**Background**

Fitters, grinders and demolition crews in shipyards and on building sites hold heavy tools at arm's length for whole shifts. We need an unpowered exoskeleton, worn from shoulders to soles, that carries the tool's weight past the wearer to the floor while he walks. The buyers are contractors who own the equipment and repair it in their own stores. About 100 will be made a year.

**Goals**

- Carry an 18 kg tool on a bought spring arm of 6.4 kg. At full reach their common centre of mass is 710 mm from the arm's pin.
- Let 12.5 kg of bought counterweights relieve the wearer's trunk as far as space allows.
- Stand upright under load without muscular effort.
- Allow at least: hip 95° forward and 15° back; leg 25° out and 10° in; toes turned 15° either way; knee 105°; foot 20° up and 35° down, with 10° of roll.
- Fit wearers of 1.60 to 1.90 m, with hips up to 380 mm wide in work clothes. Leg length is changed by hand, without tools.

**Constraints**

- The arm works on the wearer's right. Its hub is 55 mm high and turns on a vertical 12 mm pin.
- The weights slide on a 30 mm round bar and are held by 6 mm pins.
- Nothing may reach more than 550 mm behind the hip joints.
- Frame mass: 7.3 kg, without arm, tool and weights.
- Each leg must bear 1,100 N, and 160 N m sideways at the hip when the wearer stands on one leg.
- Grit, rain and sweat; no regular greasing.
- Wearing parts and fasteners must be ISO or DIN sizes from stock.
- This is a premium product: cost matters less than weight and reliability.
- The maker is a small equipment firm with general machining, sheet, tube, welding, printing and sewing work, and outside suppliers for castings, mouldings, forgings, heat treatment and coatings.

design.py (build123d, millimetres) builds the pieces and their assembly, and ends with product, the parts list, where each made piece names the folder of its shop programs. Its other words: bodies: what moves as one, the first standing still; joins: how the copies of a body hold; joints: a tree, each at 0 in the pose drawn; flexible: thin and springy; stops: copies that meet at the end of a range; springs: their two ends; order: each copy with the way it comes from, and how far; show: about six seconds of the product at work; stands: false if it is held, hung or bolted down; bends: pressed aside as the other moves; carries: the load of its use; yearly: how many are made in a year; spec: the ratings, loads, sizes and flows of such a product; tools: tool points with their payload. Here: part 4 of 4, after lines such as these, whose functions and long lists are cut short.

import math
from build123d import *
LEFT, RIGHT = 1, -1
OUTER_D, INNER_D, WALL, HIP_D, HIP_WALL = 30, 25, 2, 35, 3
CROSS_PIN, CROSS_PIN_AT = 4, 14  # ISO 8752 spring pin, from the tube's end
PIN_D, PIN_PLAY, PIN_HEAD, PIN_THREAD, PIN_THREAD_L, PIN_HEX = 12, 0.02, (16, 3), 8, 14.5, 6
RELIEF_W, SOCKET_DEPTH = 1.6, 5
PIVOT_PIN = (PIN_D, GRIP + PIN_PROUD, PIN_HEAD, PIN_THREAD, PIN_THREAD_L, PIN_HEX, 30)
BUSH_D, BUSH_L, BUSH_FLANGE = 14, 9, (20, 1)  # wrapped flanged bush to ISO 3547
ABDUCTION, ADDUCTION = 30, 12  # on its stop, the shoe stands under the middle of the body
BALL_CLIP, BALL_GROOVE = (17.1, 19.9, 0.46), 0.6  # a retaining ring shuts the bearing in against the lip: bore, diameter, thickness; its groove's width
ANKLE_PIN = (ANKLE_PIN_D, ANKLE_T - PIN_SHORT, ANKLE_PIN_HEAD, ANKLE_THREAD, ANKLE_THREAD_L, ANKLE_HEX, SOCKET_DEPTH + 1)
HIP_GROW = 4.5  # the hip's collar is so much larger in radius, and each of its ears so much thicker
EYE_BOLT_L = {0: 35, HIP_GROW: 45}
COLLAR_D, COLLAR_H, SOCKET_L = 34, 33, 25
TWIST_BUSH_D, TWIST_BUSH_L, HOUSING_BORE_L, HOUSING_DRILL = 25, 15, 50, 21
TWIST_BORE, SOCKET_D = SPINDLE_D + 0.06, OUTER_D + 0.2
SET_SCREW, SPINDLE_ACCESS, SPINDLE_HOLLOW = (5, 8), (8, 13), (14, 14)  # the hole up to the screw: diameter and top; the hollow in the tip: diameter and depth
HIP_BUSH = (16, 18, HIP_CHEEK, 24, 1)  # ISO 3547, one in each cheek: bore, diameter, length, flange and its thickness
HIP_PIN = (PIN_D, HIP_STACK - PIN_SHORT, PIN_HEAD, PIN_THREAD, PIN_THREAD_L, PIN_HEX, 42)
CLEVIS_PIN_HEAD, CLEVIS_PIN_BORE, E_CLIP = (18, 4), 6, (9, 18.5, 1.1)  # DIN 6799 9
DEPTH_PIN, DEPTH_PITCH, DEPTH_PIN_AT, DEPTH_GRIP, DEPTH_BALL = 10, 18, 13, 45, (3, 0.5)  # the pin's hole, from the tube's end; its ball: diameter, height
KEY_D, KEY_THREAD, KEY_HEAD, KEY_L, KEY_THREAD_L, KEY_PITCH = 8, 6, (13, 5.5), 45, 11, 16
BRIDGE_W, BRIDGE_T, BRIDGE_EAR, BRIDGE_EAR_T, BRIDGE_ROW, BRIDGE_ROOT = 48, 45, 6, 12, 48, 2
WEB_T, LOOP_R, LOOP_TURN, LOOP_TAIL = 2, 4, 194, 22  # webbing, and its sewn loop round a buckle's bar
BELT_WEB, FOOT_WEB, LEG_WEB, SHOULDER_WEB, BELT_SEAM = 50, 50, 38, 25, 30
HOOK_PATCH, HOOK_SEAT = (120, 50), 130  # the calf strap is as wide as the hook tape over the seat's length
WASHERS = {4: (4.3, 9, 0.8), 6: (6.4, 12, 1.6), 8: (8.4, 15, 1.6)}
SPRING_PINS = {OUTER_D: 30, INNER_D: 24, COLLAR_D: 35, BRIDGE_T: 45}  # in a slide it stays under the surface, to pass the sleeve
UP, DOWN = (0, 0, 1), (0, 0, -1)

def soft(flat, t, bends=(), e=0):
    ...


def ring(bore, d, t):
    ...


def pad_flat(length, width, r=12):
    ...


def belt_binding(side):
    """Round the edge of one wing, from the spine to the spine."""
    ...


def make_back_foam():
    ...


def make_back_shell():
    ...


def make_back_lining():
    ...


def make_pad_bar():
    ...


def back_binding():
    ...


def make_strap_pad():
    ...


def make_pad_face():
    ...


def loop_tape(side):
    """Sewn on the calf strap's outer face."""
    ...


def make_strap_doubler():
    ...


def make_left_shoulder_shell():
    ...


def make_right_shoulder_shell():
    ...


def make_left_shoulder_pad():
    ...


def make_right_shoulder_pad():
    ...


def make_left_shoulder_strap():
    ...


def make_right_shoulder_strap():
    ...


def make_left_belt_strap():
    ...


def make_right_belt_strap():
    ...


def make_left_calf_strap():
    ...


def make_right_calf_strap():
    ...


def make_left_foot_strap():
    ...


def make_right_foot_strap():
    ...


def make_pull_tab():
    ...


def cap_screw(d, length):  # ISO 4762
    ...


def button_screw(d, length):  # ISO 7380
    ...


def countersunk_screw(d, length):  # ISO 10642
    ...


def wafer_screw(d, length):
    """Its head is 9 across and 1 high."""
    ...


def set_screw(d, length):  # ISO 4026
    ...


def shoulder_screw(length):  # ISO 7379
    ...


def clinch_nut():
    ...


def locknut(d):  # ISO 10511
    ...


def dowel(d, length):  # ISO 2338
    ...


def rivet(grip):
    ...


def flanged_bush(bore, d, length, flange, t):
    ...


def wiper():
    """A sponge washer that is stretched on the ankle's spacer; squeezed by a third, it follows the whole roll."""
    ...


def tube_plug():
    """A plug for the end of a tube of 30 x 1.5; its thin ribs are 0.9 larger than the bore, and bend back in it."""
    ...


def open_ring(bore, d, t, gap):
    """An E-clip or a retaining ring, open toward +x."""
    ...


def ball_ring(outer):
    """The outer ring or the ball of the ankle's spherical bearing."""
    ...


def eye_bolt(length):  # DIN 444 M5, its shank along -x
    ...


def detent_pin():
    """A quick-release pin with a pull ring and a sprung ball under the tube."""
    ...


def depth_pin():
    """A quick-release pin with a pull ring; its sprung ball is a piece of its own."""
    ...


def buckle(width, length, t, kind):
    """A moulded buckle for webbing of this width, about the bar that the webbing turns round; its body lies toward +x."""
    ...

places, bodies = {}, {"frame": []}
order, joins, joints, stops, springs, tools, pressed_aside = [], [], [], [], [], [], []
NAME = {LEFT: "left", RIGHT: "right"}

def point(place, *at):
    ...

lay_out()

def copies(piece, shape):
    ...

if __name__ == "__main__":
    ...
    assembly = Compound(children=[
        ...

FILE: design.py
        *copies("Back foam", make_back_foam()),  # Back foam
        *copies("Back shell", make_back_shell()),  # Back shell
        *copies("Back lining", make_back_lining()),  # Back lining
        *copies("Pad bar", make_pad_bar()),  # Pad bar
        *copies("Left shoulder shell", make_left_shoulder_shell()),  # Left shoulder shell
        *copies("Right shoulder shell", make_right_shoulder_shell()),  # Right shoulder shell
        *copies("Left shoulder pad", make_left_shoulder_pad()),  # Left shoulder pad
        *copies("Right shoulder pad", make_right_shoulder_pad()),  # Right shoulder pad
        *copies("Left shoulder strap", make_left_shoulder_strap()),  # Left shoulder strap
        *copies("Right shoulder strap", make_right_shoulder_strap()),  # Right shoulder strap
        *copies("Left belt strap", make_left_belt_strap()),  # Left belt strap
        *copies("Right belt strap", make_right_belt_strap()),  # Right belt strap
        *copies("Pull tab", make_pull_tab()),  # Pull tab
        *copies("Left calf strap", make_left_calf_strap()),  # Left calf strap
        *copies("Right calf strap", make_right_calf_strap()),  # Right calf strap
        *copies("Strap pad", make_strap_pad()),  # Strap pad
        *copies("Pad face", make_pad_face()),  # Pad face
        *copies("Strap doubler", make_strap_doubler()),  # Strap doubler
        *copies("Left foot strap", make_left_foot_strap()),  # Left foot strap
        *copies("Right foot strap", make_right_foot_strap()),  # Right foot strap
        *copies("Left binding", belt_binding(LEFT)),  # Left binding
        *copies("Right binding", belt_binding(RIGHT)),  # Right binding
        *copies("Back binding", back_binding()),  # Back binding
        *copies("Hook patch", soft(pad_flat(*HOOK_PATCH, 5), WEB_T)),  # Hook patch
        *copies("Left loop tape", loop_tape(LEFT)),  # Left loop tape
        *copies("Right loop tape", loop_tape(RIGHT)),  # Right loop tape
        *copies("Hip bush", flanged_bush(HIP_BUSH[0] + 0.03, *HIP_BUSH[1:])),  # Hip bush
        *copies("Ankle bearing ring", ball_ring(True)),  # Ankle bearing ring
        *copies("Ankle bearing ball", ball_ring(False)),  # Ankle bearing ball
        *copies("Retaining ring", open_ring(*BALL_CLIP, 3)),  # Retaining ring
        *copies("Flanged bush", flanged_bush(PIN_D + 0.03, BUSH_D, BUSH_L, *BUSH_FLANGE)),  # Flanged bush
        *copies("Twist bush", ring(TWIST_BORE, TWIST_BUSH_D, TWIST_BUSH_L)),  # Twist bush
        *copies("Boom cap", tube_plug()),  # Boom cap
        *copies("Wiper", wiper()),  # Wiper
        *copies("Eye bolt M5x35", eye_bolt(EYE_BOLT_L[0])),  # Eye bolt M5x35
        *copies("Eye bolt M5x45", eye_bolt(EYE_BOLT_L[HIP_GROW])),  # Eye bolt M5x45
        *copies("Depth pin", depth_pin()),  # Depth pin
        *copies("Depth pin ball", Sphere(DEPTH_BALL[0] / 2)),  # Depth pin ball
        *copies("Detent pin", detent_pin()),  # Detent pin
        *copies("E-clip", open_ring(*E_CLIP, 7.6)),  # E-clip
        *copies("Buckle plug", buckle(BELT_WEB, 58, 12, "plug")),  # Buckle plug
        *copies("Buckle socket", buckle(BELT_WEB, 52, 12, "socket")),  # Buckle socket
        *copies("Foot buckle", buckle(FOOT_WEB, 40, 8, "frame")),  # Foot buckle
        *copies("Ladder lock", buckle(SHOULDER_WEB, 32, 2 * (LOOP_R + WEB_T), "frame")),  # Ladder lock
        *copies("Spring pin 30", ring(2.4, CROSS_PIN, SPRING_PINS[OUTER_D])),  # Spring pin 30

        *copies("Spring pin 25", ring(2.4, CROSS_PIN, SPRING_PINS[INNER_D])),  # Spring pin 25
        *copies("Spring pin 34", ring(2.4, CROSS_PIN, SPRING_PINS[COLLAR_D])),  # Spring pin 34
        *copies("Spring pin 45", ring(2.4, CROSS_PIN, SPRING_PINS[BRIDGE_T])),  # Spring pin 45
        *copies("Dowel 5x14", dowel(5, 14)),  # Dowel 5x14
        *copies("Dowel 5x32", dowel(5, 32)),  # Dowel 5x32
        *copies("Dowel 6x14", dowel(6, 14)),  # Dowel 6x14
        *copies("Set screw M5x8", set_screw(*SET_SCREW)),  # Set screw M5x8
        *copies("Clinch nut M4", clinch_nut()),  # Clinch nut M4
        *copies("Cap screw M4x12", cap_screw(4, 12)),  # Cap screw M4x12
        *copies("Wafer screw M4x4", wafer_screw(4, 4)),  # Wafer screw M4x4
        *copies("Wafer screw M4x6", wafer_screw(4, 6)),  # Wafer screw M4x6
        *copies("Shoulder screw", shoulder_screw(KEY_L)),  # Shoulder screw
        *copies("Button screw M4x6", button_screw(4, 6)),  # Button screw M4x6
        *copies("Button screw M4x8", button_screw(4, 8)),  # Button screw M4x8
        *copies("Button screw M4x16", button_screw(4, 16)),  # Button screw M4x16
        *copies("Button screw M4x25", button_screw(4, 25)),  # Button screw M4x25
        *copies("Button screw M5x12", button_screw(5, 12)),  # Button screw M5x12
        *copies("Button screw M6x16", button_screw(6, 16)),  # Button screw M6x16
        *copies("Countersunk screw M4x8", countersunk_screw(4, 8)),  # Countersunk screw M4x8
        *copies("Countersunk screw M5x16", countersunk_screw(5, 16)),  # Countersunk screw M5x16
        *copies("Countersunk screw M8x25", countersunk_screw(8, 25)),  # Countersunk screw M8x25
        *copies("Locknut M4", locknut(4)),  # Locknut M4
        *copies("Locknut M5", locknut(5)),  # Locknut M5
        *copies("Locknut M6", locknut(6)),  # Locknut M6
        *copies("Locknut M8", locknut(8)),  # Locknut M8
        *copies("Washer M4", ring(*WASHERS[4])),  # Washer M4
        *copies("Washer M6", ring(*WASHERS[6])),  # Washer M6
        *copies("Washer M8", ring(*WASHERS[8])),  # Washer M8
        *copies("Rivet 4x8.8", rivet(8.8)),  # Rivet 4x8.8
    ])

BLACK, RED, STEEL, CLOTH = "#17181b anodised aluminium", "#c8202c anodised aluminium", "stainless steel", "#1c1c1e fabric"
AL7075, AL6061, ACETAL, PIN_STEEL = "aluminium 7075-T6", "aluminium 6061-T6", "acetal (POM)", "stainless steel 420"


def made(material, finish, *names, **words):
    return {name: {"folder": name.lower().replace(" ", "_"), "material": material, "finish": finish} | words for name in names}


def pair(*names):
    return [f"{side} {name}" for name in names for side in ("Left", "Right")]


def male_thread(d, pitch, start, end):
    return [{"male": True, "d": d, "pitch": pitch, "from": [0, 0, start], "to": [0, 0, end]}]


def threaded_end(pin, pitch):
    _, length, _, d, thread_l, *_ = pin
    return male_thread(d, pitch, -length - RELIEF_W, -length - thread_l)


def pose(left, right):
    """Each leg's abduction, hip, twist, knee and ankle; as a leg comes in, its ankle rolls and the sole stays flat."""
    axes, roll = ("abduction", "hip", "twist", "knee", "ankle.turn"), {LEFT: "ankle.tilt", RIGHT: "ankle.lean"}
    return {f"{NAME[side]} {axis}": v for side, angles in ((LEFT, left), (RIGHT, right)) for axis, v in zip((*axes, roll[side]), (*angles, min(angles[0], 0)))}


STANCE, SWING, AHEAD, BEHIND = (0, 0, 0, 0, 0), (0, 36, 0, 60, 24), (-8, 24, 0, 6, -14), (-8, -16, 0, 4, 20)
ASIDE, CLIMB, UNDER = (18, 40, 18, 64, 24), (0, 78, 0, 100, 22), (-ADDUCTION, 0, 0, 0, 0)
GAIT = [(SWING, STANCE), (AHEAD, BEHIND), (STANCE, SWING), (BEHIND, AHEAD), (SWING, STANCE), (ASIDE, UNDER), (SWING, STANCE), (STANCE, STANCE),
        (STANCE, SWING), (UNDER, ASIDE), (UNDER, CLIMB), (STANCE, SWING), (STANCE, STANCE)]

# Newtons: an 18 kg tool on an arm of 6.4 kg, which makes 170 N m at full reach; weights of 12.5 kg; the proof load of one leg
ARM_LOAD, ARM_LEVER, WEIGHTS_LOAD, LEG_LOAD = 240, 710, 125, 1100

product = {
    "name": "Unpowered tool-carrying exoskeleton",
    "yearly": 100,
    "pieces": {
        **made(AL7075, BLACK, "Bridge", *pair("hip bracket"), "Arm coupling", "Hip clevis", "Twist housing", "Knee eye", "Knee block", "Ankle eye", "Ankle bracket"),
        **made(AL7075, BLACK, "Clamp collar", "Hip collar", "Front plug", "Rear plug", "Spine plate"),
        **made(AL7075, "#34383a anodised aluminium", *pair("sole plate")),
        **made("PC", "#34383a plastic", *pair("toe leaf")),
        **made(AL7075, RED, "Twist collar"),
        **made(AL7075, RED, "Left outer cheek", folder="left_cheek"),
        **made(AL7075, BLACK, "Right inner cheek", folder="left_cheek"),
        **made(AL7075, RED, "Right outer cheek", folder="right_cheek"),
        **made(AL7075, BLACK, "Left inner cheek", folder="right_cheek"),
        **made(AL6061, BLACK, *pair("hip tube"), "Boom", "Thigh tube", "Thigh slide", "Shank tube", "Shank slide", "Heel stop", "Pad spacer"),
        **made(AL6061, RED, "Clamp lever"),
        **made("aluminium 5052-H32", BLACK, "Belt plate", "Pad bar"),
        **made("aluminium 5052-H32", BLACK, "Back frame"),
        **made(PIN_STEEL, STEEL, "Pivot pin", threads=threaded_end(PIVOT_PIN, 1.25)),
        **made(PIN_STEEL, STEEL, "Hip pin", threads=threaded_end(HIP_PIN, 1.25)),
        **made(PIN_STEEL, STEEL, "Ankle pin", threads=threaded_end(ANKLE_PIN, 1)),
        **made(PIN_STEEL, STEEL, "Clevis pin", "Twist pin"),
        **made("stainless steel 303", STEEL, "Lock pin", "Pin washer", "Hip spacer", "Ankle spacer"),
        **made("stainless steel 304", STEEL, "Lock spring"),
        **made("brass C360", "brass", "Cam washer"),
        **made(ACETAL, "black plastic", "Sleeve", "Guide plug", "Stop button", "Thrust washer"),
        **made("PA12", "#232326 plastic", *pair("shroud"), "Shin cuff"),
        **made("rubber", "#d2381f rubber", *pair("tread")),
        **made("rubber", "black rubber", "Stop pad", "Knee pad"),
        **made("foam", "#1c1c1e foam", "Belt foam", "Back foam", "Lumbar pad", *pair("shoulder pad"), "Strap pad", "Cuff liner"),
        **made("fabric", CLOTH, "Belt shell", "Belt lining", "Back shell", "Back lining", *pair("shoulder shell"), "Pad face", "Strap doubler"),
        **made("fabric", CLOTH, *pair("shoulder strap", "belt strap", "calf strap", "foot strap"), "Pull tab"),
        **{name: {"bought": "nylon binding tape 25 wide, by the metre", "material": "fabric", "finish": "#b3261e fabric"} for name in (*pair("binding"), "Back binding")},
        "Hook patch": {"bought": "sew-on hook tape 50 wide, cut to 120", "material": "fabric", "finish": CLOTH},
        **{name: {"bought": "sew-on loop tape 38 wide, cut to 300", "material": "fabric", "finish": CLOTH} for name in pair("loop tape")},
        "Hip bush": {"bought": "PTFE-lined flanged bush ISO 3547 16 x 18 x 12", "material": "phosphor bronze", "finish": "bronze"},
        "Ankle bearing ring": {"bought": "spherical plain bearing GE 10 C, PTFE-lined", "material": "bearing steel 100Cr6", "finish": STEEL},
        "Ankle bearing ball": {"bought": "spherical plain bearing GE 10 C, PTFE-lined", "material": "bearing steel 100Cr6", "finish": STEEL},
        "Retaining ring": {"bought": "internal spiral retaining ring for a bore of 19, light series", "material": "stainless spring steel 301", "finish": STEEL, "flexible": True},
        "Flanged bush": {"bought": "PTFE-lined flanged bush ISO 3547 12 x 14 x 10", "material": "phosphor bronze", "finish": "bronze"},
        "Twist bush": {"bought": "polymer bush ISO 3547 22 x 25 x 15", "material": "PA6-GF30", "finish": "grey plastic"},
        "Boom cap": {"bought": "ribbed rubber plug for tube 30 x 1.5", "material": "rubber", "finish": "black rubber"},
        "Wiper": {"bought": "EPDM sponge washer 12 x 22, 8 thick when free", "material": "foam", "finish": "#303032 foam"},
        **{f"Eye bolt M5x{length}": {"bought": f"eye bolt DIN 444 M5 x {length}", "material": "stainless steel 304", "finish": STEEL,
                                     "threads": [{"male": True, "d": 5, "pitch": 0.8, "from": [16 - length, 0, 0], "to": [-length, 0, 0]}]} for length in EYE_BOLT_L.values()},
        **{name: {"bought": "quick-release ball detent pin 10 x 45 with pull ring, hardened", "material": PIN_STEEL, "finish": STEEL} for name in ("Depth pin", "Depth pin ball")},
        "Detent pin": {"bought": "quick-release detent pin 6 x 30 with pull ring", "material": "stainless steel 303", "finish": STEEL},
        "E-clip": {"bought": "DIN6799 9"},
        "Buckle plug": {"bought": "side-release buckle 50 mm, plug half", "material": ACETAL, "finish": "black plastic", "grams": 16},
        "Buckle socket": {"bought": "side-release buckle 50 mm, socket half", "material": ACETAL, "finish": "black plastic", "grams": 18},
        "Foot buckle": {"bought": "ladder buckle 50 mm", "material": ACETAL, "finish": "black plastic", "grams": 15},
        "Ladder lock": {"bought": "ladder lock 25 mm", "material": ACETAL, "finish": "black plastic", "grams": 6},
        **{f"Spring pin {d}": {"bought": f"spring pin ISO 8752 4 x {length}", "material": "spring steel", "finish": "blackened steel"} for d, length in SPRING_PINS.items()},
        "Dowel 5x14": {"bought": "ISO2338 5x14"},
        "Dowel 5x32": {"bought": "ISO2338 5x32"},
        "Dowel 6x14": {"bought": "ISO2338 6x14"},
        "Clinch nut M4": {"bought": "CLINCH M4"},
        "Shoulder screw": {"bought": "shoulder screw ISO 7379 8 x 45, M6", "material": "alloy steel 42CrMo4", "finish": "blackened steel",
                           "threads": male_thread(KEY_THREAD, 1, -KEY_L, -KEY_L - KEY_THREAD_L)},
        "Cap screw M4x12": {"bought": "ISO4762 M4x12", "finish": "blackened steel"},
        "Set screw M5x8": {"bought": "ISO4026 M5x8"},
        **{f"Wafer screw M4x{length}": {"bought": f"wafer-head socket screw M4 x {length}, head 9 x 1", "material": "stainless steel 304", "finish": "blackened steel",
                                        "threads": male_thread(4, 0.7, 0, -length)} for length in (4, 6)},
        "Button screw M4x6": {"bought": "ISO7380 M4x6", "finish": "blackened steel"},
        "Button screw M4x8": {"bought": "ISO7380 M4x8", "finish": "blackened steel"},
        "Button screw M4x16": {"bought": "ISO7380 M4x16", "finish": "blackened steel"},
        "Button screw M4x25": {"bought": "ISO7380 M4x25", "finish": "blackened steel"},
        "Button screw M5x12": {"bought": "ISO7380 M5x12", "finish": "blackened steel"},
        "Button screw M6x16": {"bought": "ISO7380 M6x16", "finish": "blackened steel"},
        "Countersunk screw M4x8": {"bought": "ISO10642 M4x8", "finish": "blackened steel"},
        "Countersunk screw M5x16": {"bought": "ISO10642 M5x16"},
        "Countersunk screw M8x25": {"bought": "ISO10642 M8x25", "finish": "blackened steel"},
        "Locknut M4": {"bought": "ISO10511 M4"},
        "Locknut M5": {"bought": "ISO7040 M5"},
        "Locknut M6": {"bought": "ISO7040 M6"},
        "Locknut M8": {"bought": "ISO7040 M8"},
        "Washer M4": {"bought": "ISO7089 M4"},
        "Washer M6": {"bought": "ISO7089 M6"},
        "Washer M8": {"bought": "small washer ISO 7092 M8", "material": "stainless steel 304", "finish": STEEL},
        "Rivet 4x8.8": {"bought": "RIVET 4x8.8"},
    },
    "bodies": bodies,
    "joins": joins,
    "joints": joints,
    "stops": stops,
    "springs": springs,
    "bends": pressed_aside,
    "tools": tools,
    "order": order,
    # No supply, drive, sensor or cable: the wearer moves every axis.
    "show": [{"move": pose(*legs), "seconds": 0.5} for legs in GAIT],
    "stands": False,
    "carries": [{"on": ["Arm coupling-1"], "newtons": ARM_LOAD}, {"on": ["Boom-1"], "newtons": WEIGHTS_LOAD}],
    "spec": {
        "grams": 7300,
        "size": [None, None, 1500],
        "loads": [
            {"on": "Arm coupling-1", "newtons": ARM_LOAD, "way": DOWN, "at": point(Pos(tools[0]["at"]), 0, -ARM_LEVER, 0)},
            {"on": "Arm coupling-1", "newtons": ARM_LOAD, "way": DOWN, "at": point(Pos(tools[0]["at"]), -ARM_LEVER, 0, 0)},
            {"on": "Ankle bracket-1", "newtons": LEG_LOAD, "way": UP},
            {"joint": "left knee", "newton_metres": 60},
            {"joint": "left abduction", "newton_metres": 160},
        ],
    },
}
